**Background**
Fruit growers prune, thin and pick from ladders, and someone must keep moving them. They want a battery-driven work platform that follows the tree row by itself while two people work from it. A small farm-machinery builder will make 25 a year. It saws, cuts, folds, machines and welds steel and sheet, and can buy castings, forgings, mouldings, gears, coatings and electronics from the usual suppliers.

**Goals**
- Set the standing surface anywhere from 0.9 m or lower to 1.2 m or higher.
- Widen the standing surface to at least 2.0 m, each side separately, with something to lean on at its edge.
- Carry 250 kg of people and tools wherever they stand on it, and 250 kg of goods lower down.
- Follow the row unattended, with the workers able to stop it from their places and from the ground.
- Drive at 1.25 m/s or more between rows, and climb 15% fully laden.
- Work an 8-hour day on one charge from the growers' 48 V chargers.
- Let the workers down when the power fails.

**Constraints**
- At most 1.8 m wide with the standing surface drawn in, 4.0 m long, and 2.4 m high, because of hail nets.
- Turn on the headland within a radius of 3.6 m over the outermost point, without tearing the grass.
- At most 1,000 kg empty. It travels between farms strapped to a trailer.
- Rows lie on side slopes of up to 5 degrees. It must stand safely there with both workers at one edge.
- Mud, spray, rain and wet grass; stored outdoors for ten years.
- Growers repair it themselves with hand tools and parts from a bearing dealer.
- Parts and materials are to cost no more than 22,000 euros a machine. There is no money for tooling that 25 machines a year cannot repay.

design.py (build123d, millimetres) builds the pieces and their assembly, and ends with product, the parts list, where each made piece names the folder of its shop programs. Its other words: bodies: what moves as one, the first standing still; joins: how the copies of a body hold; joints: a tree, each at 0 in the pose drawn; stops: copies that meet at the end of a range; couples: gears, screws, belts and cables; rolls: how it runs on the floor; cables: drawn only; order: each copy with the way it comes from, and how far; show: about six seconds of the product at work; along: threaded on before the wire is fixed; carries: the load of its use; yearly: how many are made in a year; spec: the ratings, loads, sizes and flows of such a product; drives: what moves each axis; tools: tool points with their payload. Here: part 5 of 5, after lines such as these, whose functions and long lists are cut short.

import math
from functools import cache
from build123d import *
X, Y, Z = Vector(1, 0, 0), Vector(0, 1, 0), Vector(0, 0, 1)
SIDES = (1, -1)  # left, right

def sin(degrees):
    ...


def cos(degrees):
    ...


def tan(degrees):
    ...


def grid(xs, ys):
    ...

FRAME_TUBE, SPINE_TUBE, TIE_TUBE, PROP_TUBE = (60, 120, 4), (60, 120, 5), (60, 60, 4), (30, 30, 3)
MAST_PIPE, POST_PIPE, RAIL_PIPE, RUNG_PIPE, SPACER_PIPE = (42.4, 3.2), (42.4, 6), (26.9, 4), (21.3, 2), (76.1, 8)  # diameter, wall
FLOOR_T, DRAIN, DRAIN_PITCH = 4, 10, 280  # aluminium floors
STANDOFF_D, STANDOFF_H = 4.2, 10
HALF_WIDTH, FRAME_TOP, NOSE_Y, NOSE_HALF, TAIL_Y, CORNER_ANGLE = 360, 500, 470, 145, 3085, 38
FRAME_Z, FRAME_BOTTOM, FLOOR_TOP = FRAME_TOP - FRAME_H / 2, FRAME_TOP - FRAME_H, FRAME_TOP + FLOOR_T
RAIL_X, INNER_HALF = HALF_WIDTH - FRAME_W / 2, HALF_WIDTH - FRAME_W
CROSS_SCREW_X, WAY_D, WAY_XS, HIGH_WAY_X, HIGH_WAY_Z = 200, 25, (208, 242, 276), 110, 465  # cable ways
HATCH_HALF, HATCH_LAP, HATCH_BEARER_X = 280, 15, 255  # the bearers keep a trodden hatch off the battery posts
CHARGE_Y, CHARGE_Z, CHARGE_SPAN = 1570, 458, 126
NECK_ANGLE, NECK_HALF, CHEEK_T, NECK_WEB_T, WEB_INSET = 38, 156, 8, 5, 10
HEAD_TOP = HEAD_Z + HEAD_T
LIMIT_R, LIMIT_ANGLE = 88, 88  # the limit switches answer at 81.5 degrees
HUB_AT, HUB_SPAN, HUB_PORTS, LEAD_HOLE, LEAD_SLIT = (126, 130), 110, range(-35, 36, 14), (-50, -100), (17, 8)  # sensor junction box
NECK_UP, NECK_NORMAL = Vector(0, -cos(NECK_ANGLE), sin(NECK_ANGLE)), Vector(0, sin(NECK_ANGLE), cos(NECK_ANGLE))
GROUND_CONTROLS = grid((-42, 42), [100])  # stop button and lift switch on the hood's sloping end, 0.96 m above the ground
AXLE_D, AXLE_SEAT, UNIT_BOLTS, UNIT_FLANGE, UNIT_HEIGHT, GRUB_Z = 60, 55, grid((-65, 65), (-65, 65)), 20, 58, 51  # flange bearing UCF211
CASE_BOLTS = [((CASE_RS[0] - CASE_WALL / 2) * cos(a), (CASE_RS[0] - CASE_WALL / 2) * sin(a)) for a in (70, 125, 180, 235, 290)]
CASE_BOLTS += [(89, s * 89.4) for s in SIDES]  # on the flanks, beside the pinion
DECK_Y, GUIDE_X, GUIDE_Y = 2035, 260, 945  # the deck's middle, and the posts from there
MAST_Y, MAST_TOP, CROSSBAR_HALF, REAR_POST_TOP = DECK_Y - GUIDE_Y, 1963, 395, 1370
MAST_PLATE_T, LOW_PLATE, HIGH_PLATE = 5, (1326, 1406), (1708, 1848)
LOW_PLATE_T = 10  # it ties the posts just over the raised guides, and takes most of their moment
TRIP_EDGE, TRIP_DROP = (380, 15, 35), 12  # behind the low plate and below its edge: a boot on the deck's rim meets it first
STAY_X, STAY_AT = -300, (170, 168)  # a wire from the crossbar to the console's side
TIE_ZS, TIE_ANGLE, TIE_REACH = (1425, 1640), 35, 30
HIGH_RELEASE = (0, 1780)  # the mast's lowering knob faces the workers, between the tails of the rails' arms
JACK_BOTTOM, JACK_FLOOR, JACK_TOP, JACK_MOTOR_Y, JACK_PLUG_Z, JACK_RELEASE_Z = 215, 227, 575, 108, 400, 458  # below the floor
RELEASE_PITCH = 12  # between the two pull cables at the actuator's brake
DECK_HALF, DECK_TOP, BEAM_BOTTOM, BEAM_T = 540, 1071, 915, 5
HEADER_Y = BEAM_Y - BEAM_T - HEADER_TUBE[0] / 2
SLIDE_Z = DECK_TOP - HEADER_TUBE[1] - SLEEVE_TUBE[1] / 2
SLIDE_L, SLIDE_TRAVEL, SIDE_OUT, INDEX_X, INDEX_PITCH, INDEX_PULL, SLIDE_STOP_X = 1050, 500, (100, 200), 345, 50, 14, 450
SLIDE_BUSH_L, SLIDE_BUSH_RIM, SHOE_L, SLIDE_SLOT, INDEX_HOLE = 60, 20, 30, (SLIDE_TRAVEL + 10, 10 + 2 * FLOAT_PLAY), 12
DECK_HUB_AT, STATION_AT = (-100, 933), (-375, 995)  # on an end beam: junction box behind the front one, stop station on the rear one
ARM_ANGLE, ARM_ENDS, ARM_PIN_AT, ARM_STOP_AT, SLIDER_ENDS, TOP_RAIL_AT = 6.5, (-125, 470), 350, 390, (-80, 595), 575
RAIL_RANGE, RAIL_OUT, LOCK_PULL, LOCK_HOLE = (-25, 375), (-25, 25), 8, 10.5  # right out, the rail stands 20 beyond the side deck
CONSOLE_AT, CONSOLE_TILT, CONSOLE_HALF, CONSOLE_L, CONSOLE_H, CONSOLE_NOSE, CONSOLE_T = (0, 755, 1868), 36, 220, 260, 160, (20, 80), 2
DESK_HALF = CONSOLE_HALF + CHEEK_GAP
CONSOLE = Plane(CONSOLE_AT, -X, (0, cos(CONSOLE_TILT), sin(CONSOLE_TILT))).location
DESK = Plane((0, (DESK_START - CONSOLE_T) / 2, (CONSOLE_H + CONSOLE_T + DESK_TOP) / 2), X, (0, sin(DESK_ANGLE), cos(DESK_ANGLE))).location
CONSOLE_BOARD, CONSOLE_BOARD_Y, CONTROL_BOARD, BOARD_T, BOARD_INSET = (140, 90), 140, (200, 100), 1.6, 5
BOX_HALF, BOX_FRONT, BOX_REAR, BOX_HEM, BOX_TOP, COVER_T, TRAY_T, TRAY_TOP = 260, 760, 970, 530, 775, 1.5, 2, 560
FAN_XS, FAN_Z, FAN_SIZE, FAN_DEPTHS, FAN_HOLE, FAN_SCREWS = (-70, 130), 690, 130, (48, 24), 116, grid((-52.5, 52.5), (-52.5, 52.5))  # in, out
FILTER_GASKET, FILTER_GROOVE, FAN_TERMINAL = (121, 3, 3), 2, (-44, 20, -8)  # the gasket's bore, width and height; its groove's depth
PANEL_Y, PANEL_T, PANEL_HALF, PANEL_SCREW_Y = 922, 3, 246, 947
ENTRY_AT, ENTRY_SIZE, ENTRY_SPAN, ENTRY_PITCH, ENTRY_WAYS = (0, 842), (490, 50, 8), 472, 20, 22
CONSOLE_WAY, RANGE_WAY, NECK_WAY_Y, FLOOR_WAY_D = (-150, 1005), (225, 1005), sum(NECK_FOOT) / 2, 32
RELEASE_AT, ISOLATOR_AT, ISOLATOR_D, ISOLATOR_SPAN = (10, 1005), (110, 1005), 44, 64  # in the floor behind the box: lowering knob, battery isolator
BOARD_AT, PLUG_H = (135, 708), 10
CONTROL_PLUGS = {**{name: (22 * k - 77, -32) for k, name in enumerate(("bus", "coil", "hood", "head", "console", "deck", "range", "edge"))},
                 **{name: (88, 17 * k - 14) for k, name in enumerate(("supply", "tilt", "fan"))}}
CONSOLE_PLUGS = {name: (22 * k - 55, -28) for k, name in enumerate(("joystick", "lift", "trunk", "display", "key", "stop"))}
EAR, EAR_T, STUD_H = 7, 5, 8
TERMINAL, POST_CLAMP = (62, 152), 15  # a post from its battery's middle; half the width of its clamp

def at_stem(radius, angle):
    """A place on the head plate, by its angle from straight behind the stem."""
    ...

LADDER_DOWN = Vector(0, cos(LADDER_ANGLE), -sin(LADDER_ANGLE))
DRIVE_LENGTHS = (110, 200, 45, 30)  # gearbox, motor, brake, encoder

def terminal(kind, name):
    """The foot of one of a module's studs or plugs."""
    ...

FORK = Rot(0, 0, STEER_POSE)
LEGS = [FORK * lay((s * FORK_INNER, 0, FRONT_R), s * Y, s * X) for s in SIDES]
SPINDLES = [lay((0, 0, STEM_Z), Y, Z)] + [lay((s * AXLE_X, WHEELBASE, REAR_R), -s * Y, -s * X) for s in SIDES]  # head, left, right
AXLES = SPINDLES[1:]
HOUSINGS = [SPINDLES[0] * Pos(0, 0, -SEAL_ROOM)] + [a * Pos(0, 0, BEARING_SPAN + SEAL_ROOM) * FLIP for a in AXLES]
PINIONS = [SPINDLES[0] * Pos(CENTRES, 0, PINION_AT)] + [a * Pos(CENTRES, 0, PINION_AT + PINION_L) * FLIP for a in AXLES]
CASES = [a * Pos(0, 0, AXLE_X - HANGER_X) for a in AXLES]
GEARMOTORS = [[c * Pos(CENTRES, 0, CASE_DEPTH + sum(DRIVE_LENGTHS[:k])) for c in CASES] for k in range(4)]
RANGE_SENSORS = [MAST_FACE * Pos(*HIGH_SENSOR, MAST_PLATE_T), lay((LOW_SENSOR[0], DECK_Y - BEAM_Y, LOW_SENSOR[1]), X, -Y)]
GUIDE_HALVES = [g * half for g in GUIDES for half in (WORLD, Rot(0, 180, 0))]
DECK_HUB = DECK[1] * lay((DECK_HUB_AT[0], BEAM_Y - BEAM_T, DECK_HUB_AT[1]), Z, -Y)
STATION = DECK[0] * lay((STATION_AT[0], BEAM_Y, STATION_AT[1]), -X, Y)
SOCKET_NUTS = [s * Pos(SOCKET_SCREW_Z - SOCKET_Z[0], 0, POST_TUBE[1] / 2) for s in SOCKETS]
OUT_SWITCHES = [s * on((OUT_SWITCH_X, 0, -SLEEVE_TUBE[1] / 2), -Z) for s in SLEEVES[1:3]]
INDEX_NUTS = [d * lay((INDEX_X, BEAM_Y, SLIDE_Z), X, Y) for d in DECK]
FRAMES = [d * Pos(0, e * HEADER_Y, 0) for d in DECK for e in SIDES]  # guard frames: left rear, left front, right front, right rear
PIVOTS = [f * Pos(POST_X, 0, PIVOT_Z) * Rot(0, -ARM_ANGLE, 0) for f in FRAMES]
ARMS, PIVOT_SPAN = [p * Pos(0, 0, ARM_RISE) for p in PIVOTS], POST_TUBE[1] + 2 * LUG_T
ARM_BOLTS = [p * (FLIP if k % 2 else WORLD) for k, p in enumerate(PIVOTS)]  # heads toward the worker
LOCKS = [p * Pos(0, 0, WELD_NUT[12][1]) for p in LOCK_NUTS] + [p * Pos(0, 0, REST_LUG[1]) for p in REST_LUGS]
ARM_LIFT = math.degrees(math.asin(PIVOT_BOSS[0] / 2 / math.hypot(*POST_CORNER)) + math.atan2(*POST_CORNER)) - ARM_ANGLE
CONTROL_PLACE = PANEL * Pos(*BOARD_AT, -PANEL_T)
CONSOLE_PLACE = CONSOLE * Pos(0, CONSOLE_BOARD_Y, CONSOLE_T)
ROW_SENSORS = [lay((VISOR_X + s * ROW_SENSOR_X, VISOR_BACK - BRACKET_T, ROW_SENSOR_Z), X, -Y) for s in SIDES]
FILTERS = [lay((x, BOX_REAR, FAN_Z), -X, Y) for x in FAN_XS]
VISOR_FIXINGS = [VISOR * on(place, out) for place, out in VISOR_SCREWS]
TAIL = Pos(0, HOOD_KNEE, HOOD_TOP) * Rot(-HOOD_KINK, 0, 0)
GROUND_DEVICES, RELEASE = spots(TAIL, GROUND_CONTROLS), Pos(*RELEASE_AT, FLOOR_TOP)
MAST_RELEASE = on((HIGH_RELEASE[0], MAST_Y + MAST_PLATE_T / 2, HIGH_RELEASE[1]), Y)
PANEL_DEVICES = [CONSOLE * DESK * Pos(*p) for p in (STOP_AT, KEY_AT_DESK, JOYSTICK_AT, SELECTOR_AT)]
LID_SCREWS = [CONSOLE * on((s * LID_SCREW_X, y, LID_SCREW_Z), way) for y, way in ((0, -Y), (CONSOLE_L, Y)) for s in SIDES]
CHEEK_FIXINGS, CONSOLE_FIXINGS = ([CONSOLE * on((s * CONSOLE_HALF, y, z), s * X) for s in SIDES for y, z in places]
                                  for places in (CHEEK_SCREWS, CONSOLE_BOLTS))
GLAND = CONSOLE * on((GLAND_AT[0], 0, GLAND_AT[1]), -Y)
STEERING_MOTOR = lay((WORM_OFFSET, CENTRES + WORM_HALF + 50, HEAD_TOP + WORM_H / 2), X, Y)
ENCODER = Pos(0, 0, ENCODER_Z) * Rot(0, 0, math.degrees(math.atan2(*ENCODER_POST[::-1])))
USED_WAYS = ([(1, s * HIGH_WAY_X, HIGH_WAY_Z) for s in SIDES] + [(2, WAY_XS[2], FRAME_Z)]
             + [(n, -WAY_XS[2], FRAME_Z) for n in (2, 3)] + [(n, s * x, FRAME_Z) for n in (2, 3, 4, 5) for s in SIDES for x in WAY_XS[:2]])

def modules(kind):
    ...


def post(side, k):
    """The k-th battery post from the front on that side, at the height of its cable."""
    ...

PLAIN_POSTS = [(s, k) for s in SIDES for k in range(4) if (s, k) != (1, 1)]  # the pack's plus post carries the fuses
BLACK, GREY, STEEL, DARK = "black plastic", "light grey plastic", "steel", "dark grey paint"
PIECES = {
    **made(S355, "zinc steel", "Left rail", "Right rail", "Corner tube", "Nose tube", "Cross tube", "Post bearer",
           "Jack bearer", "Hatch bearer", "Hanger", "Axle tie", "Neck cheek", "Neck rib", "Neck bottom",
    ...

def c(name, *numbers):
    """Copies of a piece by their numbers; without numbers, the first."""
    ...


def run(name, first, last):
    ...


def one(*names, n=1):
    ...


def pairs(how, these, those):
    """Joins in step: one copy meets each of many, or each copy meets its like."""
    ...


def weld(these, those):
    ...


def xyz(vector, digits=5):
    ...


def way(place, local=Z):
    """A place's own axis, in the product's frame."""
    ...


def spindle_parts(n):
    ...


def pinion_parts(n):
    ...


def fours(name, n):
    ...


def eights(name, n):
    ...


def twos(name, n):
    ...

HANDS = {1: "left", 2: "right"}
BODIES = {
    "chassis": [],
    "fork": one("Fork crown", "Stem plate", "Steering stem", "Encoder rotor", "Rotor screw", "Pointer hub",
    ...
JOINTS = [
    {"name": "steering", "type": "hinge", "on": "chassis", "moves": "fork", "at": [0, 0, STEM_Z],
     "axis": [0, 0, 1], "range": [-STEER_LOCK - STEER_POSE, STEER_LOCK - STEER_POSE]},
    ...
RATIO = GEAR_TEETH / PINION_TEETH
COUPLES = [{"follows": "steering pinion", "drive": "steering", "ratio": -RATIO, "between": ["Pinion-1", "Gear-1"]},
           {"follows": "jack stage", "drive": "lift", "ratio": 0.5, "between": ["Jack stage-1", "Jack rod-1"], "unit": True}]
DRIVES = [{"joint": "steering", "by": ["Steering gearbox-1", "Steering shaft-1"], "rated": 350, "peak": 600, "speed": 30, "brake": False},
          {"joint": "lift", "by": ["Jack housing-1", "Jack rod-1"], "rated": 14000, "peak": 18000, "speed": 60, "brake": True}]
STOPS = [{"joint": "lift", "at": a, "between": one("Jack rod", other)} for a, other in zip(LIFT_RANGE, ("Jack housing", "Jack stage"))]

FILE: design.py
for n, hand in HANDS.items():
    s, k = SIDES[n - 1], n - 1
    BODIES[f"{hand} wheel"] = (one("Rear axle", "Spacer flange", "Spacer tube", "Rear hub", n=n)
                               + [p for name in ("Rear rim", "Rear tyre") for p in c(name, n, n + 2)]
                               + fours("Spacer screw", n) + fours("Rear wheel bolt", n) + spindle_parts(n + 1))
    BODIES[f"{hand} pinion"] = pinion_parts(n + 1) + c("Drive shaft", n)
    BODIES[f"{hand} deck"] = (one("Edge tube", "Inner tube", "Side handle", "Side floor", "Slide shoe", "Floating shoe", n=n)
                              + twos("Slide tube", n) + twos("Slide pad", 2 + n) + twos("Shoe screw", n) + twos("Edge cap", n)
                              + fours("Side rib", n) + eights("Side rivet nut", n) + eights("Side screw", n))
    BODIES[f"{hand} pin"] = c("Plunger pin", n)
    BODIES[f"{hand} guard"] = ([p for name in ("Rail arm", "Pivot boss", "Rest lug", "Arm bush", "Rail stop", "Rail lock nut", "Rail lock")
                                for p in twos(name, n)] + twos("Rail lock", 2 + n) + twos("Weld nut", 4 + n))
    BODIES[f"{hand} rail"] = twos("Rail slider", n) + twos("Slider shoe", n) + c("Top rail", n)
    rail_locks, catches = ({f"{name} {m}": m + first for m in (2 * n - 1, 2 * n)} for name, first in (("lock", 0), ("catch", 4)))
    locks = {**rail_locks, **catches}
    BODIES.update({name: c("Lock pin", m) for name, m in locks.items()})
    deck_range, rail_range = [-SIDE_OUT[k], SLIDE_TRAVEL - SIDE_OUT[k]], [a - RAIL_OUT[k] for a in RAIL_RANGE]
    JOINTS += [
        {"name": f"{hand} wheel", "type": "hinge", "on": "chassis", "moves": f"{hand} wheel", "at": xyz(AXLES[k].position), "axis": [1, 0, 0]},
        {"name": f"{hand} pinion", "type": "hinge", "on": "chassis", "moves": f"{hand} pinion", "at": xyz(PINIONS[n].position), "axis": [1, 0, 0]},
        {"name": f"{hand} pin", "type": "slide", "on": "deck", "moves": f"{hand} pin",
         "at": xyz(INDEX_NUTS[k].position), "axis": [0, s, 0], "range": [0, INDEX_PULL]},
        {"name": f"{hand} deck", "type": "slide", "on": "deck", "moves": f"{hand} deck",
         "at": [s * SLIDE_STOP_X, DECK_Y, SLIDE_Z], "axis": [s, 0, 0], "range": deck_range,
         "after": {f"{hand} pin": INDEX_PULL}, "holds_by": [f"Plunger pin-{n}", f"Slide tube-{2 * n - 1}"]},
        {"name": f"{hand} guard", "type": "hinge", "on": "deck", "moves": f"{hand} guard",
         "at": xyz((PIVOTS[2 * k] * Pos(0, -HEADER_Y, 0)).position), "axis": [0, -s, 0], "range": [0, round(ARM_LIFT, 2)],
         "after": dict.fromkeys(catches, LOCK_PULL), "holds_by": [f"Lock pin-{2 * n + 3}", f"Rest bolt-{2 * n - 1}"]},
        *[{"name": name, "type": "slide", "on": f"{hand} guard", "moves": name, "at": xyz(LOCKS[m - 1].position),
           "axis": [0, -1, 0], "range": [0, LOCK_PULL]} for name, m in locks.items()],
        {"name": f"{hand} rail", "type": "slide", "on": f"{hand} guard", "moves": f"{hand} rail",
         "at": xyz((ARMS[2 * k] * Pos(ARM_STOP_AT, -HEADER_Y, 0)).position), "axis": xyz(way(ARMS[2 * k], X)),
         "range": rail_range, "after": dict.fromkeys(rail_locks, LOCK_PULL), "holds_by": [f"Lock pin-{2 * n - 1}", f"Rail slider-{2 * n - 1}"]},
    ]
    COUPLES += [{"follows": f"{hand} pinion", "drive": f"{hand} wheel", "ratio": -RATIO, "between": [f"Pinion-{n + 1}", f"Gear-{n + 1}"]}]
    DRIVES += [{"joint": f"{hand} wheel", "by": [f"Drive gearbox-{n}", f"Drive shaft-{n}"], "rated": 500, "peak": 750, "speed": 330, "brake": True}]
    STOPS += [{"joint": f"{hand} deck", "at": a, "between": [f"Slide tube-{2 * n - 1}", f"Slide stop-{2 * n - 1}"]} for a in deck_range]
    STOPS += [{"joint": f"{hand} rail", "at": a, "between": [f"Rail slider-{2 * n - 1}", f"Rail stop-{2 * n - 1}"]} for a in rail_range]
    STOPS += [{"joint": f"{hand} guard", "at": a, "between": one("Rail arm", other, n=2 * n - 1)}
              for a, other in ((0, "Rest bolt"), (round(ARM_LIFT, 2), "Rail post"))]
    STOPS += [{"joint": name, "at": a, "between": one("Lock pin", "Rail lock", n=m)} for name, m in locks.items() for a in (0, LOCK_PULL)]
    STOPS += [{"joint": f"{hand} pin", "at": a, "between": [f"Plunger pin-{n}", f"Plunger-{n}"]} for a in (0, INDEX_PULL)]

RAILS, BOX_WALLS, BUSHES = one("Left rail", "Right rail"), one("Box wall", "Box rear wall"), run("Cable bush", 1, len(USED_WAYS) + 1)
# Steel is MAG welded in jigs before it is galvanised; the stainless covers are TIG welded
JOINS = [
    *[j for rail in RAILS for j in weld([rail], run("Cross tube", 1, 6) + twos("Post bearer", 1))],
    *weld(RAILS, twos("Corner tube", 1)), *weld(c("Nose tube"), twos("Corner tube", 1)),
    *[j for n in (3, 4) for j in weld(c("Cross tube", n), twos("Jack bearer", 1))],
    *weld(RAILS, twos("Hanger", 1)), *[j for n in (1, 2) for j in weld(c("Hanger", n), twos("Axle tie", 1))],
    *[j for n in (2, 3) for j in weld(c("Cross tube", n), twos("Hatch bearer", 1))],
    *weld(c("Battery tray"), c("Cross tube", 2, 3) + twos("Tray side", 1)),
    *weld(RAILS * 2, fours("Lashing plate", 1)), *weld(RAILS * 2, fours("Lashing gusset", 1)),
    *weld(fours("Lashing plate", 1), fours("Lashing gusset", 1)), *weld(fours("Lashing plate", 1), fours("Lashing loop", 1)),
    *[j for other in one("Cross tube", "Neck bottom", "Neck top", "Head plate") for j in weld([other], twos("Neck cheek", 1))],
    *weld(twos("Neck cheek", 1), twos("Neck rib", 1)),
    *[j for other in one("Nose tube", "Neck bottom") for j in weld([other], twos("Neck prop", 1))],
    *weld(c("Head plate"), twos("Steering stop", 1) + c("Encoder post")),
    *weld(c("Fork crown"), twos("Fork leg", 1) + twos("Fork arch", 1)), *[j for n in (1, 2) for j in weld(c("Fork arch", n), twos("Fork leg", 1))],
    *weld(twos("Fork leg", 1), twos("Fork ledge", 1)), *weld(c("Stem plate"), c("Steering stem") + c("Steering stop", 3)),
    *weld(c("Front axle"), c("Front hub")),
    *weld(twos("Spacer tube", 1), twos("Spacer flange", 1)), *weld(twos("Spacer tube", 1), twos("Rear hub", 1)),
    *weld(fours("Post foot", 1), twos("Mast post", 1) + twos("Rear post", 1)), *weld(c("Crossbar"), twos("Console arm", 1)),
    *[j for other in one("Crossbar", "Low mast plate", "High mast plate") for j in weld([other], twos("Mast post", 1))],
    *weld(twos("End beam", 1), c("Slide sleeve", 1, 3)), *weld(c("Slide sleeve", 1, 3), c("Slide sleeve", 4, 2)),
    *weld(twos("Header", 1), c("Slide sleeve", 4, 2)), *weld(twos("End beam", 1), twos("Header", 1)),
    *[j for n in (1, 2) for j in weld(c("Header", n), fours("Joist", 1) + c("Spine"))], *weld(c("Spine"), c("Slide sleeve", 2, 4)),
    *weld(twos("End beam", 1), run("Guide nut", 1, 16)), *weld(c("Spine"), twos("Spine boss", 1)),
    *weld(twos("End beam", 1), fours("Socket", 1)), *weld(twos("End beam", 1), twos("Plunger nut", 1)),
    *weld(fours("Socket", 1) + fours("Slide sleeve", 1) + fours("Rail arm", 1), run("Weld nut", 1, 12)),
    *[j for name in ("Rail lock nut", "Pivot boss", "Rest lug") for j in weld(fours("Rail arm", 1), fours(name, 1))],
    *weld(c("End beam"), twos("Ladder pad", 1)), *weld(twos("Ladder pad", 1), twos("Ladder stile", 1)),
    *[j for n in (1, 2) for j in weld(c("Ladder rung", n), twos("Ladder stile", 1))],
    *weld(c("Header", 1, 2, 2, 1), fours("Rail foot", 1)), *weld(fours("Rail post", 1), run("Pivot lug", 1, 8)),
    *[j for a, b in (("Rail foot", "Rail post"), ("Rail post", "Outrigger"), ("Rail post", "Brace"), ("Outrigger", "Brace"),
                     ("Outrigger", "Stub post"), ("Stub post", "Stub cap"), ("Rail post", "Rail link"), ("Stub post", "Rail link"))
      for j in weld(fours(a, 1), fours(b, 1))], *weld(twos("Top rail", 1), fours("Rail slider", 1)),
    *weld(twos("Edge tube", 1), fours("Slide tube", 1)),
    *weld(twos("Edge tube", 1), fours("Edge cap", 1)), *weld(twos("Edge tube", 1), twos("Side handle", 1)),
    *weld(twos("Edge tube", 1), run("Side rib", 1, 8)), *weld(twos("Inner tube", 1), run("Side rib", 1, 8)),
    *weld(one("Hood nose", "Hood body", "Pointer hub", "Pointer post"), one("Hood face", "Hood tail", "Pointer post", "Pointer finger")),
    *weld(c("Console shell"), twos("Console side", 1) + run("Weld stud", 1, 6)), *weld(c("Console desk"), twos("Desk cheek", 1)),
    *weld(c("Desk cheek", 2), c("Console shelf")), *weld(c("Box cover"), BOX_WALLS), *weld(c("Cover land"), c("Box cover") + BOX_WALLS),
    *weld(c("Box tray"), twos("Tray wall", 1)), *weld(c("Tray rim"), c("Box tray") + twos("Tray wall", 1)),
    *pairs("press", run("Spindle housing", 1, 3), run("Bearing cup", 1, 6)), *pairs("press", run("Spindle housing", 1, 3), run("Shaft seal", 1, 6)),
    *pairs("press", c("Steering stem") + twos("Rear axle", 1), c("Bearing cone", 1, 3, 5)),
    *pairs("press", twos("Hanger", 1), fours("Case dowel", 1)),
    *pairs("press", c("Box panel"), run("Standoff", 1, 6) + run("Module nut", 1, 14)), *pairs("press", c("Sensor bracket"), run("Visor nut", 1, 6)),
    *pairs("crimp", RAILS, run("Frame rivet nut", 1, 6)),
    *pairs("crimp", c("Cross tube", 1, 1, 2, 3, 2, 3) + twos("Hatch bearer", 1) + c("Cross tube", 4, 5, 6, 4, 5, 6) + c("Left rail", 1, 1),
           run("Frame rivet nut", 7, 22)),
    *pairs("crimp", fours("Joist", 1), run("Deck rivet nut", 1, 12)),
    *[j for n in HANDS for j in pairs("crimp", fours("Side rib", n) * 2, eights("Side rivet nut", n))],
    *pairs("clamp", c("Battery", *[2 - s + k // 2 for s, k in PLAIN_POSTS], 1), run("Post clamp", 1, 7) + c("Post fuse")),
    *pairs("press", c("Console shell", 1, 1) + twos("Console side", 1), run("Desk nut", 1, 8)),
    *pairs("press", c("Box cover", 1, 1) + c("Box tray"), run("Latch nut", 1, 6)),
    *pairs("glue", one("Box fan", "Box vent"), twos("Filter gasket", 1)),
    *pairs("glue", one("Cover land", "Low mast plate"), one("Box seal", "Trip edge")), *pairs("glue", eights("Guide bush", 1), run("Guide strip", 1, 16)),
    *pairs("glue", [f"{lane} {name}-{n}" for name in ("bush", "shoe") for n in HANDS for lane in ("Slide", "Floating")], run("Slide pad", 1, 8)),
    *pairs("press", fours("Rail arm", 1) + fours("Rail slider", 1), fours("Arm bush", 1) + fours("Slider shoe", 1)),
    *pairs("clamp", twos("Rear post", 1), twos("Service collar", 1)),
    *pairs("press", c("Cross tube", *[n for n, *_ in USED_WAYS]) + c("Left rail"), BUSHES),
    *pairs("press", c("Front floor"), fours("Floor grommet", 1)), *pairs("press", c("Head plate"), c("Head grommet")),
    *pairs("press", c("Crossbar", 1, 1) + twos("Rear post", 1) + twos("Ladder stile", 1),
           twos("Crossbar plug", 1) + twos("Post plug", 1) + twos("Stile plug", 1)),
    *pairs("tie", twos("Mast post", 1), fours("Cable tie", 1)), *pairs("tie", c("Mast post", 2), twos("Cable tie", 3)),
]


def put(copies, source=Z, travel=100):
    return {"put": copies, "from": xyz(source), "travel": travel}


def led(copies, *moves):
    """Brought in by several straight moves, listed from its place outward."""
    return {"put": copies, "path": [xyz(move) for move in moves]}


def group(name, first, *steps):
    return {"group": name, "steps": [{"put": first}, *steps]}


def both(name, count, source=X, travel=60):
    """The first half of a piece's copies from one side, the rest from the other."""
    return [put(run(name, 1, count // 2), source, travel), put(run(name, count // 2 + 1, count), -source, travel)]


def from_own(name, places, travel=60, local=Z, first=1):
    """Each copy along its own axis."""
    return [put(c(name, first + k), way(place, local), travel) for k, place in enumerate(places)]


def housing(n):
    """A spindle housing with both cups pressed in."""
    inward = way(SPINDLES[n - 1])
    return group(f"housing {n}", c("Spindle housing", n), put(c("Bearing cup", 2 * n - 1), -inward, 40), put(c("Bearing cup", 2 * n), inward, 40))


def dress_shaft(n, travel):
    """On the bench: the first seal goes over the collar, and the first cone is pressed home by its own ring."""
    return [put([name], way(SPINDLES[n - 1]), travel) for name in one("Shaft seal", "Bearing cone", n=2 * n - 1) + c("Bearing spacer", n)]


def gear_on(n, travel):
    """A split ring has pushed the first seal into the housing; all that follows slides on."""
    inward = way(SPINDLES[n - 1])
    return [put(c("Bearing cone", 2 * n), inward, travel + 32), put(c("Shaft seal", 2 * n), inward, travel + 12),
            put(c("Seal sleeve", n), inward, travel + 12), *[put(c("Gear key", 2 * n - (s > 0)), way(SPINDLES[n - 1], X * s), 20) for s in SIDES],
            put(c("Gear", n), inward, travel), put(c("Shaft nut", n), inward, travel - 40)]


def pinion_on(n):
    return [put([name], way(PINIONS[n - 1]), 50) for name in pinion_parts(n)]


def rear_drive(n):
    out, hand = X * SIDES[n - 1], HANDS[n]
    return [housing(n + 1), put([f"@housing {n + 1}"], out, 60), put(run("Housing bolt", 6 * n + 1, 6 * n + 6), out, 40),
            put(c("Grease nipple", n + 1), way(HOUSINGS[n], -X), 20),
            group(f"{hand} axle", c("Rear axle", n), *dress_shaft(n + 1, 200)),
            put([f"@{hand} axle"], out, 220), *gear_on(n + 1, 70), put(twos("Case dowel", n), -out, 30),
            group(f"{hand} drive", c("Gear case", n), put(one("Drive gearbox", "Drive motor", "Drive brake", "Drive encoder", "Drive shaft", n=n),
                                                          -out, 80), put(fours("Gearbox screw", n), out, 90), *pinion_on(n + 1)),
            led([f"@{hand} drive"], out * -75, Z * -260),  # the gears are greased, and the case is bedded on liquid gasket
            *[led(c("Case screw", 7 * n - 6 + k), out * -90, way(CASES[n - 1], Y) * math.copysign(320, y)) for k, (_, y) in enumerate(CASE_BOLTS)]]


def rear_wheels(n):
    out, hand = X * SIDES[n - 1], HANDS[n]
    return [put(one("Rear rim", "Rear tyre", n=n), out, 220),
            group(f"{hand} spacer", c("Spacer tube", n), put(c("Spacer flange", n), -out, 20), put(c("Rear hub", n), out, 20)),
            put([f"@{hand} spacer"], out, 120), put(fours("Spacer screw", n), out, 240),
            put(one("Rear rim", "Rear tyre", n=n + 2), out, 220), put(fours("Rear wheel bolt", n), out, 130)]


def inside_fork(name):
    """Each copy passes between leg and tyre, and round its bolt's tip in the rim's dish."""
    return [led(c(name, n), way(leg) * -25, way(leg, X) * math.copysign(35, x), way(leg) * 40, way(leg, X) * math.copysign(260, x))
            for n, (leg, (x, _)) in enumerate(grid(LEGS, UNIT_BOLTS), 1)]


def guard_frame(n):
    out, side = way(FRAMES[n - 1], X), way(FRAMES[n - 1], Y)
    return [group(f"guard frame {n}", c("Rail post", n), put(c("Rail foot", n), -Z, 20), put(twos("Pivot lug", n), Z, 65),
                  put(c("Outrigger", n), out, 20), put(c("Brace", n), side, 60), put(c("Stub post", n), Z, 20),
                  put(c("Rail link", n), side, 60), put(c("Stub cap", n), Z, 20)), put([f"@guard frame {n}"], Z, 50)]


def guard_arm(n):
    arm, across = ARMS[n - 1], way(ARM_BOLTS[n - 1], Y)
    return [group(f"rest {n}", c("Rest bolt", n), put(c("Rest nut", n), -Z, 60)), put([f"@rest {n}"], Z, 60),
            group(f"arm {n}", c("Rail arm", n), put(c("Weld nut", 8 + n), way(arm, -Z), 20), put(c("Rail lock nut", n), -Y, 20),
                  put(one("Pivot boss", "Rest lug", n=n), way(arm, -Z), 20)),
            put([f"@arm {n}"], Z, 70), put(c("Pivot bolt", n), -across, 80), put(c("Pivot nut", n), across, 25),
            put(one("Rail lock", "Lock pin", n=n + 4), -Y, 25)]


def guard_rail(n):
    arm, hand = ARMS[2 * n - 1], HANDS[n]
    return [group(f"{hand} rail", c("Top rail", n), put(c("Rail slider", 2 * n - 1), way(arm, Y), 20),
                  put(c("Rail slider", 2 * n), way(arm, -Y), 20), put(twos("Arm bush", n), way(arm, -X), 600),
                  put(twos("Slider shoe", n), way(arm, -X), 25)), put([f"@{hand} rail"], way(arm, X), 620),
            put(twos("Rail stop", n), way(arm, -Z), 25), *[put(one("Rail lock", "Lock pin", n=m), -Y, 25) for m in (2 * n - 1, 2 * n)]]


def side_deck(n):
    out, hand = X * SIDES[n - 1], HANDS[n]
    return [group(f"{hand} deck", c("Edge tube", n), put(twos("Slide tube", n) + fours("Side rib", n), -out, 20),
                  put(c("Inner tube", n), -out, 20), put(c("Edge cap", 2 * n - 1), Y * -SIDES[n - 1], 20),
                  put(c("Edge cap", 2 * n), Y * SIDES[n - 1], 20), put(c("Side handle", n), Z, 20),
                  put(eights("Side rivet nut", n), Z, 20), put(c("Side floor", n), Z, 80), put(eights("Side screw", n), Z, 20),
                  *[step for m, lane in ((2 * n - 1, "Slide"), (2 * n, "Floating")) for step in (
                      group(f"bush {m}", c(f"{lane} bush", n), led(c("Slide pad", m), Z * 5, out * 50)), put([f"@bush {m}"], -out, SLIDE_L),
                      put(c(f"{lane} shoe", n), -out, 40), put(c("Slide pad", 4 + m), Z, 10))], put(twos("Shoe screw", n), Z, 20)),
            put([f"@{hand} deck"], out, SLIDE_L + SHOE_L), put(twos("Bush screw", n), -Z, 20),
            put(twos("Slide stop", n), -Z, 35), put(one("Plunger", "Plunger pin", n=n), way(INDEX_NUTS[n - 1]), 45)]


ACROSS, AHEAD = way(FORK, X), way(FORK, -Y)
DESK_UP, CONSOLE_UP, CONSOLE_AHEAD = way(CONSOLE * DESK), way(CONSOLE), way(CONSOLE, Y)
MODULE_COPIES = twos("Motor driver", 1) + one("Converter", "Tilt sensor", "Branch fuses", "Main fuse", "Main contactor")
ORDER = [
    # the chassis is welded
    {"put": c("Left rail")}, put(run("Cross tube", 1, 6), -X, 20), put(c("Right rail"), -X, 20),
    put(twos("Corner tube", 1), Z, 130), put(c("Nose tube"), Z, 130),
    put(twos("Post bearer", 1) + twos("Jack bearer", 1) + twos("Hatch bearer", 1), Z, 70), put(c("Battery tray"), -Z, 60),
    put(twos("Tray side", 1), -Z, 150), put(twos("Hanger", 1), -Z, 20), put(twos("Axle tie", 1), -Z, 170),
    put(fours("Lashing plate", 1), Z, 20), put(fours("Lashing gusset", 1), -Z, 130), put(fours("Lashing loop", 1), Z, 20),
    put(twos("Neck cheek", 1), Z, 130), put(c("Neck bottom"), NECK_NORMAL, 200),
    put(twos("Neck prop", 1), -Y, 60), put(c("Head plate"), Z, 130), put(twos("Steering stop", 1), -Z, 20),
    put(c("Encoder post"), Z, 130), put(c("Neck top"), NECK_NORMAL, 40), *both("Neck rib", 2, X, 20),
    put(run("Frame rivet nut", 1, 20), Z, 15), put(twos("Frame rivet nut", 11), X, 15),
    led(BUSHES[:-1], Y * 65, Z * -200), put(BUSHES[-1:], -X, 65), put(c("Head grommet"), Z, 140),
    # rear drives
    *rear_drive(1), *rear_drive(2), *rear_wheels(1), *rear_wheels(2),
    # steering head, fork and front wheel
    housing(1), put(["@housing 1"], -Z, 130), put(run("Housing bolt", 1, 6), -Z, 40),
    put(c("Grease nipple"), -Y, 120), put(twos("Limit switch", 1), Z, 160),
    put(one("Steering gearbox", "Steering motor", "Steering shaft"), Z, 160),
    put(fours("Worm screw", 1), -Z, 120), put(c("Sensor hub"), Z, 150), put(twos("Hub screw", 1), Z, 150),
    group("stem", c("Stem plate"), put(c("Steering stem"), Z, 20), put(c("Steering stop", 3), Z, 20), *dress_shaft(1, 275)),
    put(["@stem"], -Z, 290), *gear_on(1, 140), *pinion_on(1),
    put(one("Angle encoder", "Encoder rotor"), Z, 80), put(c("Encoder screw"), Z, 20), put(c("Rotor screw"), way(ENCODER, X), 20),
    group("fork", c("Fork crown"), put(twos("Fork leg", 1), -Z, 20), put(c("Fork arch"), AHEAD, 20), put(c("Fork arch", 2), -AHEAD, 20),
          *both("Fork ledge", 2, -ACROSS, 20)),
    put(["@fork"], -Z, 20),
    *[led(twos("Crown bolt", n), Z * 42, ACROSS * s * 200) for n, s in ((1, -1), (2, 1))], put(fours("Crown nut", 1), -Z, 25),
    group("front wheel", c("Front axle"), put(c("Front hub"), -ACROSS, 220),
          put(one("Front rim", "Front tyre"), ACROSS, 360), put(run("Front wheel bolt", 1, 5), ACROSS, 30),
          put(one("Flange bearing", "Flange bearing insert"), ACROSS, 70), put(one("Flange bearing", "Flange bearing insert", n=2), -ACROSS, 70),
          *from_own("Insert screw", LEGS, 60, X)), put(["@front wheel"], -Z, 450),
    *both("Fork bolt", 8, ACROSS, 55), *inside_fork("Fork washer"), *inside_fork("Fork nut"),
    # floors, lift actuator and battery
    put(c("Charge socket"), X, 20), put(twos("Charge screw", 1), X, 20),
    group("floor", c("Front floor"), put(fours("Floor grommet", 1), Z, 20)),
    led(["@floor"], Z * 3, Y * 270, Z * 300), put(c("Rear floor"), Z, 90), put(run("Floor screw", 1, 12), Z, 20),
    put(one("Jack housing", "Jack gimbal", "Jack flange", "Jack stage", "Jack rod"), Z, 320), put(twos("Jack bolt", 1), Z, 100),
    put(c("Lowering knob"), Z, 30), put(c("Panel nut", 7), -Z, 25), put(c("Battery isolator"), Z, 70),
    put(c("Battery divider"), Z, 220), put(twos("Divider bolt", 1), -Z, 30),
    put(fours("Battery", 1), Z, 220), put(c("Battery clamp"), Z, 30), put(twos("Battery bolt", 1), Z, 220),
    put(run("Post clamp", 1, 7) + c("Post fuse"), Z, 50), put(c("Battery hatch"), Z, 20), put(run("Hatch screw", 1, 6), Z, 25),
    *[step for n in (1, 2) for step in (group(f"rear post {n}", c("Post foot", 2 + n), put(c("Rear post", n), Z, 20)), put([f"@rear post {n}"], Z, 20))],
    put(eights("Foot bolt", 2), Z, 40), put(twos("Service collar", 1), Z, 850),
    # electrics box
    group("tray", c("Box tray"), put(c("Latch nut", 5), -X, 10), put(c("Latch nut", 6), X, 10), *both("Tray wall", 2, Y, 20),
          put(c("Tray rim"), Z, 20), *both("Keeper", 2, X, 15), *both("Keeper screw", 2, X, 20)),
          put(["@tray"], Z, 20), put(twos("Tray screw", 1), Z, 70),
    put(c("Cable entry"), Z, 70),
    group("panel", c("Box panel"), put(run("Standoff", 1, 6) + run("Module nut", 1, 14), Y, 15), put(MODULE_COPIES + c("Control board"), -Y, 40),
          put(run("Module screw", 1, 14) + run("Board screw", 1, 6), -Y, 70)), put(["@panel"], Z, 80),
    put(run("Box screw", 1, 7), Z, 30), put(run("Box nut", 1, 7), -Z, 25),
    put(c("Heat sink"), Y, 40), put(twos("Traction inverter", 1), -Y, 40), put(fours("Inverter screw", 1), -Y, 70),  # both faces take heat paste
    group("cover", c("Box cover"), *both("Latch nut", 4, -X, 10), put(c("Box wall"), -Y, 20), put(c("Box rear wall"), Y, 20),
          put(c("Cover land"), -Z, 40), *both("Grip", 2, X, 20), *[led(twos("Grip screw", n), X * -30 * s, Z * -230) for n, s in enumerate(SIDES, 1)],
          *[step for n, name in enumerate(("Box fan", "Box vent"), 1) for step in (
              group(f"filter {n}", c(name), put(c("Filter gasket", n), -Y, 10)), put([f"@filter {n}"], Y, 20))],
          led(eights("Fan screw", 1), Y * -30, Z * -240), put(c("Box seal"), -Z, 40)), put(["@cover"], Z, 260),
    *both("Latch", 2, X, 20), *both("Latch screw", 4, X, 20),
    # the standing deck is welded, then lowered on to the actuator's rod
    group("rear end", c("Slide sleeve"), put(c("Slide sleeve", 4), -Y, 20),
          put(c("Weld nut", 5, 8), -Z, 20), put(c("Header"), Z, 20),
          group("rear beam", c("End beam"), put(eights("Guide nut", 1), -Y, 20)), put(["@rear beam"], Y, 50)),
    group("front end", c("Slide sleeve", 3), put(c("Slide sleeve", 2), Y, 20),
          put(c("Weld nut", 6, 7), -Z, 20), put(c("Header", 2), Z, 20),
          group("front beam", c("End beam", 2), put(eights("Guide nut", 2), Y, 20)), put(["@front beam"], -Y, 50)),
    group("deck", ["@rear end"], put(fours("Joist", 1) + c("Spine"), -Y, 20), put(["@front end"], -Y, 20),
          *both("Spine boss", 2, X, 22), *both("Plunger nut", 2, Y, 20), *both("Socket", 4, Y, 20),
          *from_own("Weld nut", SOCKET_NUTS, 20), put(twos("Ladder pad", 1), Y, 20),
          group("ladder", twos("Ladder rung", 1), *both("Ladder stile", 2, X, 20)), put(["@ladder"], Y, 20),
          *[step for n in range(1, 5) for step in guard_frame(n)],
          put(run("Deck rivet nut", 1, 12), Z, 20), *from_own("Socket bolt", SOCKET_NUTS, 25), put(twos("Deck switch", 1), -Z, 20),
          put(c("Sensor hub", 2), -Z, 40), put(twos("Deck hub screw", 1), Y, 20),
          put(one("Stop station", "Station button"), Y, 40), put(twos("Station screw", 1), Y, 70),
          put(one("Range sensor", "Range sensor window", n=2), -Y, 70), put(twos("Range sensor screw", 2), -Y, 70)),
    put(["@deck"], Z, 620), put(c("Rod bolt"), X, 105), put(c("Rod nut"), -X, 35),
    group("mast", c("Crossbar"), *both("Console arm", 2, -X, 200)[::-1], put(twos("Mast post", 1), -Z, 30),
          put(one("Low mast plate", "High mast plate"), -Y, 30), put(twos("Post foot", 1), -Z, 20), put(c("Trip edge"), Y, 20)),
    led(["@mast"], Z * 300, Y * -200), put(eights("Foot bolt", 1), Z, 40),
    # the guides are closed round the posts
    *[step for n, half in enumerate(GUIDE_HALVES, 1) for step in (
        group(f"guide half {n}", c("Guide bush", n), put(twos("Guide strip", n), way(half, -X), 30)), put([f"@guide half {n}"], way(half, X), 30))],
    *both("Guide sleeve", 4, Y, 70), *both("Guide washer", 16, Y, 10), *both("Guide bolt", 16, Y, 25),
    *both("Crossbar plug", 2, X, 20), put(twos("Post plug", 1), Z, 20), put(twos("Stile plug", 1), LADDER_DOWN, 20),
    *side_deck(1), *side_deck(2), put(c("Deck floor"), Z, 800), put(run("Deck screw", 1, 12), Z, 20),
    *[step for n in range(1, 5) for step in guard_arm(n)], *guard_rail(1), *guard_rail(2),
    # console and sensors
    group("console", c("Console shell"), *both("Console side", 2, -X, 20), *from_own("Desk nut", LID_SCREWS + CHEEK_FIXINGS, 10, -Z),
          put(run("Weld stud", 1, 6), CONSOLE_UP, 170), put(c("Gland"), -CONSOLE_AHEAD, 15),
          put(c("Gland nut"), CONSOLE_AHEAD, 12), put(c("Console board"), CONSOLE_UP, 170), put(run("Board screw", 7, 12), CONSOLE_UP, 170)),
          put(["@console"], -Y, 120),
    put(fours("Console spacer", 1), CONSOLE_AHEAD, 45), *both("Console bolt", 4, -X, 30), *both("Console nut", 4, X, 20),
    group("desk", c("Console desk"), *both("Desk cheek", 2, -X, 20), put(c("Console shelf"), X, 20),
          put(one("Stop button", "Key switch", "Joystick", "Lift switch", "Display"), DESK_UP, 55),
          put(fours("Panel nut", 1) + twos("Display screw", 1), -DESK_UP, 48)),
          put(["@desk"], CONSOLE_UP, 60), *from_own("Desk screw", LID_SCREWS + CHEEK_FIXINGS, 15),
    put(one("Range sensor", "Range sensor window"), -Y, 70),
    put(twos("Range sensor screw", 1), -Y, 70), put(c("Lowering knob", 2), Y, 30), put(c("Panel nut", 8), -Y, 25),
    {"put": run("Cable tie", 1, 6), "in_place": "tied"},
    # hood, visor and pointer
    group("hood body", c("Hood body"), put(c("Hood tail"), Z, 150),
          put(one("Stop button", "Lift switch", n=2), way(TAIL), 55), put(c("Panel nut", 5, 6), way(TAIL, -Z), 48)), put(["@hood body"], Z, 260),
    group("hood nose", c("Hood nose"), put(c("Hood face"), -Y, 20)), put(["@hood nose"], Z, 250), *both("Hood screw", 10, X, 20),
    group("visor", c("Sensor bracket"), *from_own("Visor nut", VISOR_FIXINGS, 10, -Z), put(twos("Row sensor", 1), -Y, 80),
          put(fours("Row sensor screw", 1), Y, 20), put(c("Visor"), Z, 160), *from_own("Visor screw", VISOR_FIXINGS, 15)),
    put(["@visor"], Z, 30), put(twos("Visor bolt", 1), Z, 220),
    group("pointer", c("Pointer hub"), put(c("Pointer post"), Z, 20), put(c("Pointer finger"), Z, 20)),
    put(["@pointer"], Z, 45), put(c("Pointer screw"), ACROSS, 20),
]


def cable(d, finish, *corners, on_deck=0):
    """A cable along these corners, each rounded to 3.3 diameters, or to its fourth number. Its last points may ride on the deck."""
    radii = [(*p, 3.3 * d)[3] for p in corners]
    corners = [Vector(*tuple(p)[:3]) for p in corners]
    ways = [(b - a).normalized() for a, b in zip(corners, corners[1:])]
    points = [(corners[0], ways[0])]
    for p, radius, a, b in zip(corners[1:], radii[1:], ways, ways[1:]):
        back = radius * tan(a.get_angle(b) / 2)
        points += [(p - a * back, a), (p + b * back, b)] if back > 0.5 else []
    points.append((corners[-1], ways[-1]))
    return {"d": d, "finish": finish,
            "through": [["deck" if k >= len(points) - on_deck else "chassis", xyz(p, 1), xyz(a, 3)] for k, (p, a) in enumerate(points)]}


def spot(place, *local):
    return (place * Pos(*local)).position


def stud(kind, name, n=1):
    return spot(modules(kind)[n - 1], terminal(kind, name) + Z * STUD_H)


def lug(d, kind, name, n=1):
    """The end of a cable that lies across its stud."""
    return stud(kind, name, n) - Y * d / 2


def control_plug(name):
    return spot(CONTROL_PLACE, *CONTROL_PLUGS[name], STANDOFF_H + BOARD_T + PLUG_H)


def console_plug(name, above=0):
    return spot(CONSOLE_PLACE, *CONSOLE_PLUGS[name], STANDOFF_H + BOARD_T + PLUG_H + above)


def arch(a, b, y, lift=0):
    """From one terminal in the box to another, by way of the plane at y."""
    return a, (a.X, y, a.Z + lift), (b.X, y, b.Z + lift), b


def leave(end, x, z):
    """From a terminal in the box, down through the entry plate's way at x, to the height z under the floor."""
    if end.Y > PANEL_Y - 30:
        return end, (x, ENTRY_AT[1], end.Z), (x, ENTRY_AT[1], z)
    return end - Y * 3, (x, ENTRY_AT[1], max(end.Z - 55, FLOOR_TOP + 21)), (x, ENTRY_AT[1], z)


def shift(x0, x1, y, z0, z1):
    """Under the floor: rearward to y, across, and on into a way of the second cross tube."""
    across = [(x0, y, z0), (x1, y, z0)] if abs(x1 - x0) > 100 else [(x0, y, z0), (x1, y + 70, z0)]
    return across + ([(x1, 1085, z0), (x1, 1130, z1)] if z0 != z1 else [])


def tied(side, z):
    return Vector(side * (GUIDE_X - TIE_REACH * sin(TIE_ANGLE)), MAST_Y - TIE_REACH * cos(TIE_ANGLE), z)


def hub_port(k, z=HEAD_TOP + 36):
    return Vector(HUB_AT[0], HUB_AT[1] + HUB_PORTS[k], z)


def deck_port(k, y=0, z=0):
    return spot(DECK_HUB, 0, HUB_PORTS[k], 36) + Vector(0, y, z)


def to_deck_port(k, y):
    """From below, into the deck's junction box."""
    return deck_port(k, y, -38), deck_port(k, y), deck_port(k)


def into_neck(end, entry, x):
    """From a plug in the box, through the entry plate, to the neck's mouth."""
    return *leave(end, entry, FRAME_TOP), (x, ENTRY_AT[1], HIGH_WAY_Z), in_neck(x, NECK_MOUTH)

def up_the_mast(name, entry, aside):
    """From a plug of the control board to the left post, above the guide's reach."""
    way_x, x = RANGE_WAY[0] + aside, tied(1, 0).X + aside
    return (*leave(control_plug(name), entry, 475), (way_x, RANGE_WAY[1], 475), (way_x, RANGE_WAY[1], 700, 200),
            (x, CLEAR_OF_DECK, 860, 200), (x, CLEAR_OF_DECK, 1335))


def in_neck(x, y):
    """A point midway between the neck's walls."""
    return Vector(x, y, FLOOR_TOP + (NECK_WAY_Y - y) * tan(NECK_ANGLE))


RED, SHEATH, ORANGE, SIGNAL = "#b3201a rubber", "black rubber", "#e2701a rubber", "#55585c rubber"
INNER_WAY, MIDDLE_WAY, OUTER_WAY = WAY_XS
PLUS, MINUS = post(1, 1), post(1, 2)
LOW_LAY, HIGH_LAY, TOP_LAY = FRAME_Z - 4, FRAME_Z + 4, FRAME_Z + 18  # two cables in one way; over them all
ISOLATOR = Vector(*ISOLATOR_AT, TOP_LAY)
UNDER_BEARER, BESIDE_BEARER = FRAME_TOP - PROP_TUBE[1] - 11, HATCH_BEARER_X - PROP_TUBE[0] / 2 - 12
LOOM_Y, CLEAR_OF_DECK, NECK_MOUTH = PANEL_Y - 70, MAST_Y - 44, NECK_WAY_Y + (FLOOR_TOP - HIGH_WAY_Z) / tan(NECK_ANGLE)
# The lowering knobs' cables lie side by side in one way; the mast's is tied to the outer side of the right post
PULL_WAYS, PULL_X, PULL_Y = (3.5 - OUTER_WAY, -3.5 - OUTER_WAY), -GUIDE_X - TIE_REACH * sin(TIE_ANGLE), tied(-1, 0).Y
MOTOR_BOXES = [spot(m, 0, 95, 90) for m in GEARMOTORS[1]]
DRIVE_PLUGS = [spot(e, 0, 42, DRIVE_LENGTHS[3] / 2) for e in GEARMOTORS[3]]
STEERING_PLUG, JACK_PLUG = spot(STEERING_MOTOR, -59, 0, 60), Vector(-60, DECK_Y + JACK_MOTOR_Y, JACK_PLUG_Z)
RANGE_PLUGS = [spot(r, 0, -36, 26) for r in RANGE_SENSORS]
SWITCH_TOPS = [Vector(*at_stem(LIMIT_R, s * LIMIT_ANGLE), HEAD_TOP + 30) for s in SIDES]
ROW_PLUGS = [spot(r, 0, -81, 30) for r in ROW_SENSORS]
EDGE_LEAD, LOOP_XS, LOOP_Y, ALL = (TRIP_EDGE[0] / 2 - 10, MAST_Y + (LOW_PLATE_T + TRIP_EDGE[1]) / 2), (205, 305), MAST_Y - 58, 99
# Rails. 48 V, 200 A: four 12 V 105 Ah batteries in series, the 250 A fuse on the plus post, isolator, main fuse, main contactor,
#        then both inverters (35 mm2) and the branch fuses (16 mm2), whose two 40 A fuses feed the drivers (6 mm2).
#        48 V, 30 A: the charging socket, through the post's 40 A fuse, to the pack's end posts.
#        12 V, 10 A: the converter, fed before the contactor through the main holder's 10 A fuse (1.5 mm2). With the key off it feeds only the key;
#        the key feeds the console and closes the control board's supply relay, which feeds that board, the fan and all sensors.
#        5 V, 0.2 A: a regulator on each board.
# Right and left traction motor, 76 A rated, 112 A peak: inverter 1 and 2 (120 A),
#        three cores of 16 mm2 with the brake's pair and the thermistor's, in an orange sleeve.
# Their brakes: each inverter's brake output, by a lead from the terminal box. Their encoders: each inverter's input, grey cable.
# Lift motor, 28 A rated, 38 A peak, with its brake, encoder and end switches: driver 1 (40 A), one hybrid cable.
#        Without power the knob behind the box or the one on the mast lifts its brake, and the governor lets the deck down; a crank on its stub raises it.
# Steering motor, 10 A rated, 20 A peak: driver 2.
# CAN runs at 125 kbit/s, which allows branches of 6 m; each board has a crystal and ends the bus with 120 ohms.
#        On both boards a TVS array clamps the two lines at each plug that carries them.
# Angle encoder, two limit switches, two row sensors: the junction box on the head, and one trunk to the control board.
# Low range sensor, both deck switches, stop station: the junction box under the deck, and one trunk that hangs from the mast.
# High range sensor and tilt sensor: CAN, control board. Fan, 0.4 A, and trip edge: a plug each on the control board.
# Joystick, lift switch, key switch, display: the console board, and one trunk down the mast. The hood's lift switch overrides the console's.
# Stop buttons on console, hood and deck: two loops through all three, one from +12 V and one to ground, each to a force-guided relay.
#        Their contacts feed the drives' two safe-torque-off inputs and, in series, the contactor's coil: the drives lose power and the brakes fall in.
#        The controller reads both relays and the contactor back, and does not start again while one sticks or the loops disagree.
# The lift creeps at 15 mm/s over its top 120 mm and its last 120 down, and the trip edge stops and lowers it.
# With a side deck more than 200 out, the deck stays in its lower half and the platform creeps, and beyond 3 degrees of side slope it only lowers.
# The boards' plugs and parts are in their layouts, and are not drawn as solids: those cables end at the plugs' tops
CABLES = [
    # battery
    cable(12, RED, *leave(stud("fuse", "battery"), 210, TOP_LAY), ISOLATOR - Y * 105, ISOLATOR - Y * ISOLATOR_D / 2),
    cable(12, RED, ISOLATOR + X * ISOLATOR_D / 2, (INNER_WAY, ISOLATOR.Y, TOP_LAY), (INNER_WAY, 1085, TOP_LAY), (INNER_WAY, 1130, HIGH_LAY),
          (INNER_WAY, 1300, HIGH_LAY), (INNER_WAY, 1410, PLUS.Z), PLUS - Y * 60, PLUS - Y * POST_CLAMP),
    cable(12, SHEATH, *leave(stud("inverter", "minus", 2), -30, 418), *shift(-30, OUTER_WAY, 925, 418, FRAME_Z),
          (OUTER_WAY, 1250, FRAME_Z), (OUTER_WAY, 1320, UNDER_BEARER), (BESIDE_BEARER, 1420, UNDER_BEARER),
          (BESIDE_BEARER, 1510, MINUS.Z), (BESIDE_BEARER, MINUS.Y, MINUS.Z), MINUS + X * POST_CLAMP),
    *[cable(12, SHEATH, post(1, k) - X * POST_CLAMP, post(-1, k) + X * POST_CLAMP) for k in (0, 3)],
    cable(12, SHEATH, post(-1, 1) + Y * POST_CLAMP, post(-1, 2) - Y * POST_CLAMP),
    *[cable(6, finish, (HALF_WIDTH, CHARGE_Y + 3 * s, CHARGE_Z), (INNER_HALF - 40, CHARGE_Y + 3 * s, CHARGE_Z),
            end + Vector(40, 0, -14), end + Vector(POST_CLAMP, 0, -14)) for finish, s, end in ((RED, -1, PLUS), (SHEATH, 1, MINUS))],
    # in the box
    cable(12, RED, lug(12, "fuse", "load"), lug(12, "contactor", "in")), cable(12, RED, lug(12, "contactor", "out"), lug(12, "inverter", "plus", 2)),
    *[cable(10, finish, *arch(lug(10, "inverter", pole, 2), lug(10, "inverter", pole), y, lift))
      for finish, pole, y, lift in ((RED, "plus", LOOM_Y + 10, 80), (SHEATH, "minus", LOOM_Y - 10, 55))],
    cable(8, RED, *arch(lug(8, "contactor", "out"), lug(8, "branch", "in"), LOOM_Y - 24)),
    *[cable(6, RED, *arch(stud("branch", name), stud("driver", "plus", n), LOOM_Y - 60 + 10 * n)) for n, name in ((1, "lift"), (2, "steer"))],
    *[cable(6, SHEATH, lug(6, "inverter", "minus", n), lug(6, "driver", "minus", n)) for n in (1, 2)],
    cable(3, SHEATH, control_plug("fan"), control_plug("fan") - Y * 22, (PANEL_HALF + 6, PANEL_Y - 41, control_plug("fan").Z),
          (PANEL_HALF + 6, BOX_REAR + FAN_TERMINAL[2], FAN_Z + FAN_TERMINAL[1]), spot(FILTERS[0], *FAN_TERMINAL)),
    cable(3, RED, *arch(stud("fuse", "tap"), stud("converter", "plus"), LOOM_Y)),
    cable(3, SHEATH, *arch(stud("inverter", "minus", 2), stud("converter", "minus"), LOOM_Y)),
    cable(4, SHEATH, *arch(stud("converter", "out"), control_plug("supply"), LOOM_Y + 12)),
    cable(4, SHEATH, *arch(stud("contactor", "coil"), control_plug("coil"), LOOM_Y - 24)),
    cable(4, SIGNAL, *arch(stud("tilt", "bus"), control_plug("tilt"), LOOM_Y + 28)),
    cable(4, SIGNAL, *arch(stud("inverter", "bus", 2), control_plug("bus"), LOOM_Y - 32, 20)),
    cable(4, SIGNAL, *arch(stud("inverter", "bus", 2), stud("inverter", "bus"), LOOM_Y - 26)),
    *[cable(4, SIGNAL, *arch(stud("inverter", "bus", n), stud("driver", "bus", n), LOOM_Y + 4)) for n in (1, 2)],
    # to the rear drives and the lift
    *[cable(20, ORANGE, *leave(stud("inverter", "motor", n), x, z), *shift(x, s * MIDDLE_WAY, y, z, FRAME_Z),
            (s * MIDDLE_WAY, box.Y + 26, FRAME_Z), (box.X, box.Y, FRAME_Z), box)
      for n, s, x, y, z, box in ((1, -1, -190, 960, FRAME_Z, MOTOR_BOXES[1]), (2, 1, -70, 985, 418, MOTOR_BOXES[0]))],
    *[cable(6, SIGNAL, *leave(stud("inverter", "encoder", n), x, z), *shift(x, s * INNER_WAY, y, z, LOW_LAY - 2.5),
            (s * INNER_WAY, plug.Y - 24, LOW_LAY - 2.5), (plug.X, plug.Y - 24, LOW_LAY - 2.5), (plug.X, plug.Y, 380), plug)
      for n, s, x, y, z, plug in ((1, -1, -170, 960, LOW_LAY - 2.5, DRIVE_PLUGS[1]), (2, 1, -50, 1030, 398, DRIVE_PLUGS[0]))],
    *[cable(5, SHEATH, spot(m, 22, 80, 130), spot(m, 22, 80, DRIVE_LENGTHS[1] + 38), spot(m, 22, 58, DRIVE_LENGTHS[1] + 38)) for m in GEARMOTORS[1]],
    cable(12, ORANGE, *leave(stud("driver", "motor"), -210, LOW_LAY), *shift(-210, -OUTER_WAY, 920, LOW_LAY, LOW_LAY),
          (-OUTER_WAY, 2010, LOW_LAY), (-OUTER_WAY, 2075, JACK_PLUG.Z), (-OUTER_WAY, JACK_PLUG.Y, JACK_PLUG.Z), JACK_PLUG),
    cable(6, SHEATH, spot(RELEASE, 0, 0, -25), (*RELEASE_AT, TOP_LAY), (PULL_WAYS[0], 1040, TOP_LAY), (PULL_WAYS[0], 1085, TOP_LAY),
          (PULL_WAYS[0], 1130, HIGH_LAY + 2), (PULL_WAYS[0], 2010, HIGH_LAY + 2),
          (PULL_WAYS[0], JACK_PLUG.Y, JACK_RELEASE_Z), (JACK_PLUG.X, JACK_PLUG.Y, JACK_RELEASE_Z)),
    cable(6, SHEATH, spot(MAST_RELEASE, 0, 0, -25), (HIGH_RELEASE[0], CLEAR_OF_DECK, HIGH_RELEASE[1]), (PULL_X, CLEAR_OF_DECK, HIGH_RELEASE[1]),
          (PULL_X, PULL_Y, 1700), (PULL_X, PULL_Y, 1400), (PULL_X, CLEAR_OF_DECK, 1335), (PULL_X, CLEAR_OF_DECK, 1080, 500),
          (CONSOLE_WAY[0] - 9, CONSOLE_WAY[1], 800, 500), (CONSOLE_WAY[0] - 9, CONSOLE_WAY[1], TOP_LAY + 9),
          (PULL_WAYS[1], 1040, TOP_LAY + 9), (PULL_WAYS[1], 1085, TOP_LAY + 9),
          (PULL_WAYS[1], 1130, HIGH_LAY + 2), (PULL_WAYS[1], 2010, HIGH_LAY + 2),
          (PULL_WAYS[1], JACK_PLUG.Y + RELEASE_PITCH, JACK_RELEASE_Z), (JACK_PLUG.X, JACK_PLUG.Y + RELEASE_PITCH, JACK_RELEASE_Z)),
    # through the neck to the head
    cable(8, ORANGE, *leave(stud("driver", "motor", 2), -HIGH_WAY_X, HIGH_WAY_Z), in_neck(-HIGH_WAY_X, NECK_MOUTH),
          in_neck(-HIGH_WAY_X, STEERING_PLUG.Y), (-HIGH_WAY_X, STEERING_PLUG.Y, STEERING_PLUG.Z), STEERING_PLUG),
    cable(7, SHEATH, *into_neck(control_plug("hood"), 90, HIGH_WAY_X - 5), in_neck(HIGH_WAY_X - 5, 360), (HIGH_WAY_X - 5, 360, 810),
          (GROUND_CONTROLS[1][0], 405, 810), spot(GROUND_DEVICES[1], 0, 0, -97), spot(GROUND_DEVICES[1], 0, 0, -45)),
    cable(5, SHEATH, *[spot(GROUND_DEVICES[k], x, 0, z) for k, x, z in ((1, -6, -45), (1, -6, -65), (0, 0, -65), (0, 0, -45))]),
    cable(8, SHEATH, *into_neck(control_plug("head"), 110, HIGH_WAY_X + 4), in_neck(HIGH_WAY_X + 4, 600),
          in_neck(HUB_AT[0], 330), hub_port(5, 900) + Y * 50, hub_port(5, 900), hub_port(5)),
    cable(5, SHEATH, hub_port(0), hub_port(0, 885), SWITCH_TOPS[0] + Z * 27, SWITCH_TOPS[0]),
    cable(5, SHEATH, hub_port(1), hub_port(1, 895), (HUB_AT[0], -64, 895), (SWITCH_TOPS[1].X, -64, 895), SWITCH_TOPS[1] + Z * 37, SWITCH_TOPS[1]),
    *[cable(5, SHEATH, hub_port(k), hub_port(k, z), (HUB_AT[0], LEAD_HOLE[1] - 3, z),
            (LEAD_HOLE[0] + 4 * s, LEAD_HOLE[1] - 3, z), (LEAD_HOLE[0] + 4 * s, LEAD_HOLE[1], 780), (plug.X, plug.Y, 780), plug)
      for k, z, s, plug in zip((2, 3), (905, 915), SIDES, ROW_PLUGS)],
    cable(5, SHEATH, hub_port(4), hub_port(4, 945), spot(ENCODER, 0, 112, 12), spot(ENCODER, 0, 50, 12)),
    # up the mast; the loop to the deck hangs slack for the whole lift
    cable(9, SHEATH, *leave(control_plug("console"), 130, 468), (*CONSOLE_WAY, 468),
          (*CONSOLE_WAY, 800, 500), (tied(-1, 0).X, CLEAR_OF_DECK, 1080, 500),
          (tied(-1, 0).X, CLEAR_OF_DECK, 1335), tied(-1, 1400), (*tied(-1, 1720), 90), (*spot(GLAND, 0, 0, 105), 120),
          spot(GLAND, 0, 0, -45), console_plug("trunk", 46), console_plug("trunk")),
    cable(5, SHEATH, *up_the_mast("range", 170, 3.5), tied(1, 1400) + X * 3.5, tied(1, 1665) + X * 3.5, RANGE_PLUGS[0] - Z * 30, RANGE_PLUGS[0]),
    cable(4, SHEATH, *up_the_mast("edge", 190, 9), (tied(1, 0).X + 9, CLEAR_OF_DECK, LOW_PLATE[1] + 6), (*EDGE_LEAD, LOW_PLATE[1] + 30),
          (*EDGE_LEAD, LOW_PLATE[0] - TRIP_DROP + TRIP_EDGE[2])),
    cable(7, SHEATH, *up_the_mast("deck", 150, -3), tied(1, 1400) - X * 3, tied(1, 1465) - X * 3, (LOOP_XS[0], LOOP_Y, 1465),
          *[(x, LOOP_Y, 740, 45) for x in LOOP_XS], (LOOP_XS[1], LOOP_Y, BEAM_BOTTOM - 30), (LOOP_XS[1], deck_port(5, 90).Y, BEAM_BOTTOM - 30),
          deck_port(5, 90), deck_port(5), on_deck=7),
    cable(2, STEEL, (STAY_X, MAST_Y, MAST_TOP + MAST_PIPE[0] / 2), spot(CONSOLE, DESK_HALF + CONSOLE_T, *STAY_AT)),
    # under the deck
    cable(5, SHEATH, RANGE_PLUGS[1], RANGE_PLUGS[1] - Z * 64, *to_deck_port(4, 30), on_deck=ALL),
    *[cable(5, SHEATH, spot(switch, 0, 0, 33), spot(switch, 0, 0, 56), *to_deck_port(k, 54), on_deck=ALL) for switch, k in zip(OUT_SWITCHES, (0, 3))],
    cable(6, SHEATH, deck_port(1), deck_port(1, 130), *[(26, DECK_Y + y, DECK_TOP - SPINE_TUBE[1] - 4) for y in (-640, 825)],
          (STATION_AT[0], DECK_Y + 825, DECK_HUB_AT[1]), spot(STATION, 0, -115, 26), spot(STATION, 0, -36, 26), on_deck=ALL),
    # in the console
    *[cable(4, SIGNAL, console_plug(name), console_plug(name, 25), spot(place, 0, 0, -back - 25), spot(place, 0, 0, -back))
      for name, place, back in (*[(name, place, 45) for name, place in zip(("stop", "key", "joystick", "lift"), PANEL_DEVICES)],
                                ("display", CONSOLE * DESK, 16))],
]

RELEASED = {"left pin": INDEX_PULL, "right pin": INDEX_PULL, **{f"lock {m}": LOCK_PULL for m in range(1, 5)}}
product = {
    "name": "Three-wheeled autonomous orchard work platform",
    "yearly": 25,
    "pieces": PIECES,
    "bodies": BODIES,
    "joins": JOINS,
    "joints": JOINTS,
    "stops": STOPS,
    "couples": COUPLES,
    "drives": DRIVES,
    "rolls": {"along": [0, -1, 0], "wheels": [["front wheel", "Front tyre-1"], ["left wheel", "Rear tyre-1", "Rear tyre-3"],
                                              ["right wheel", "Rear tyre-2", "Rear tyre-4"]]},
    "tools": [{"on": "Deck floor-1", "at": [0, DECK_Y, DECK_TOP + FLOOR_T], "payload_kg": 250}],
    "carries": [{"on": ["Deck floor-1"], "newtons": 2500}, {"on": ["Side floor-2"], "newtons": 1250},
                {"on": ["Rear floor-1", "Battery hatch-1"], "newtons": 2500}],
    "cables": CABLES,
    "order": ORDER,
    "show": [{"move": {"roll": 900, "lift": -200}, "seconds": 1.6}, {"move": {"steering": 55}, "seconds": 0.7},
             {"move": {"steering": -45}, "seconds": 1}, {"move": {"steering": 0}, "seconds": 0.5},
             {"move": RELEASED, "seconds": 0.2}, {"move": {"left deck": 350, "right deck": 250, "left rail": 350, "right rail": 300}, "seconds": 1},
             {"move": dict.fromkeys(RELEASED, 0), "seconds": 0.2},
             {"move": {"lift": 240, "roll": 1600}, "seconds": 1.6}],
    "spec": {"grams": 900000, "volts": 48, "run_hours": 8,
             "mates": [["Front hub-1", "PCD 140"], ["Rear axle-1", "PCD 100"], ["Rear hub-1", "PCD 100"]]},
}
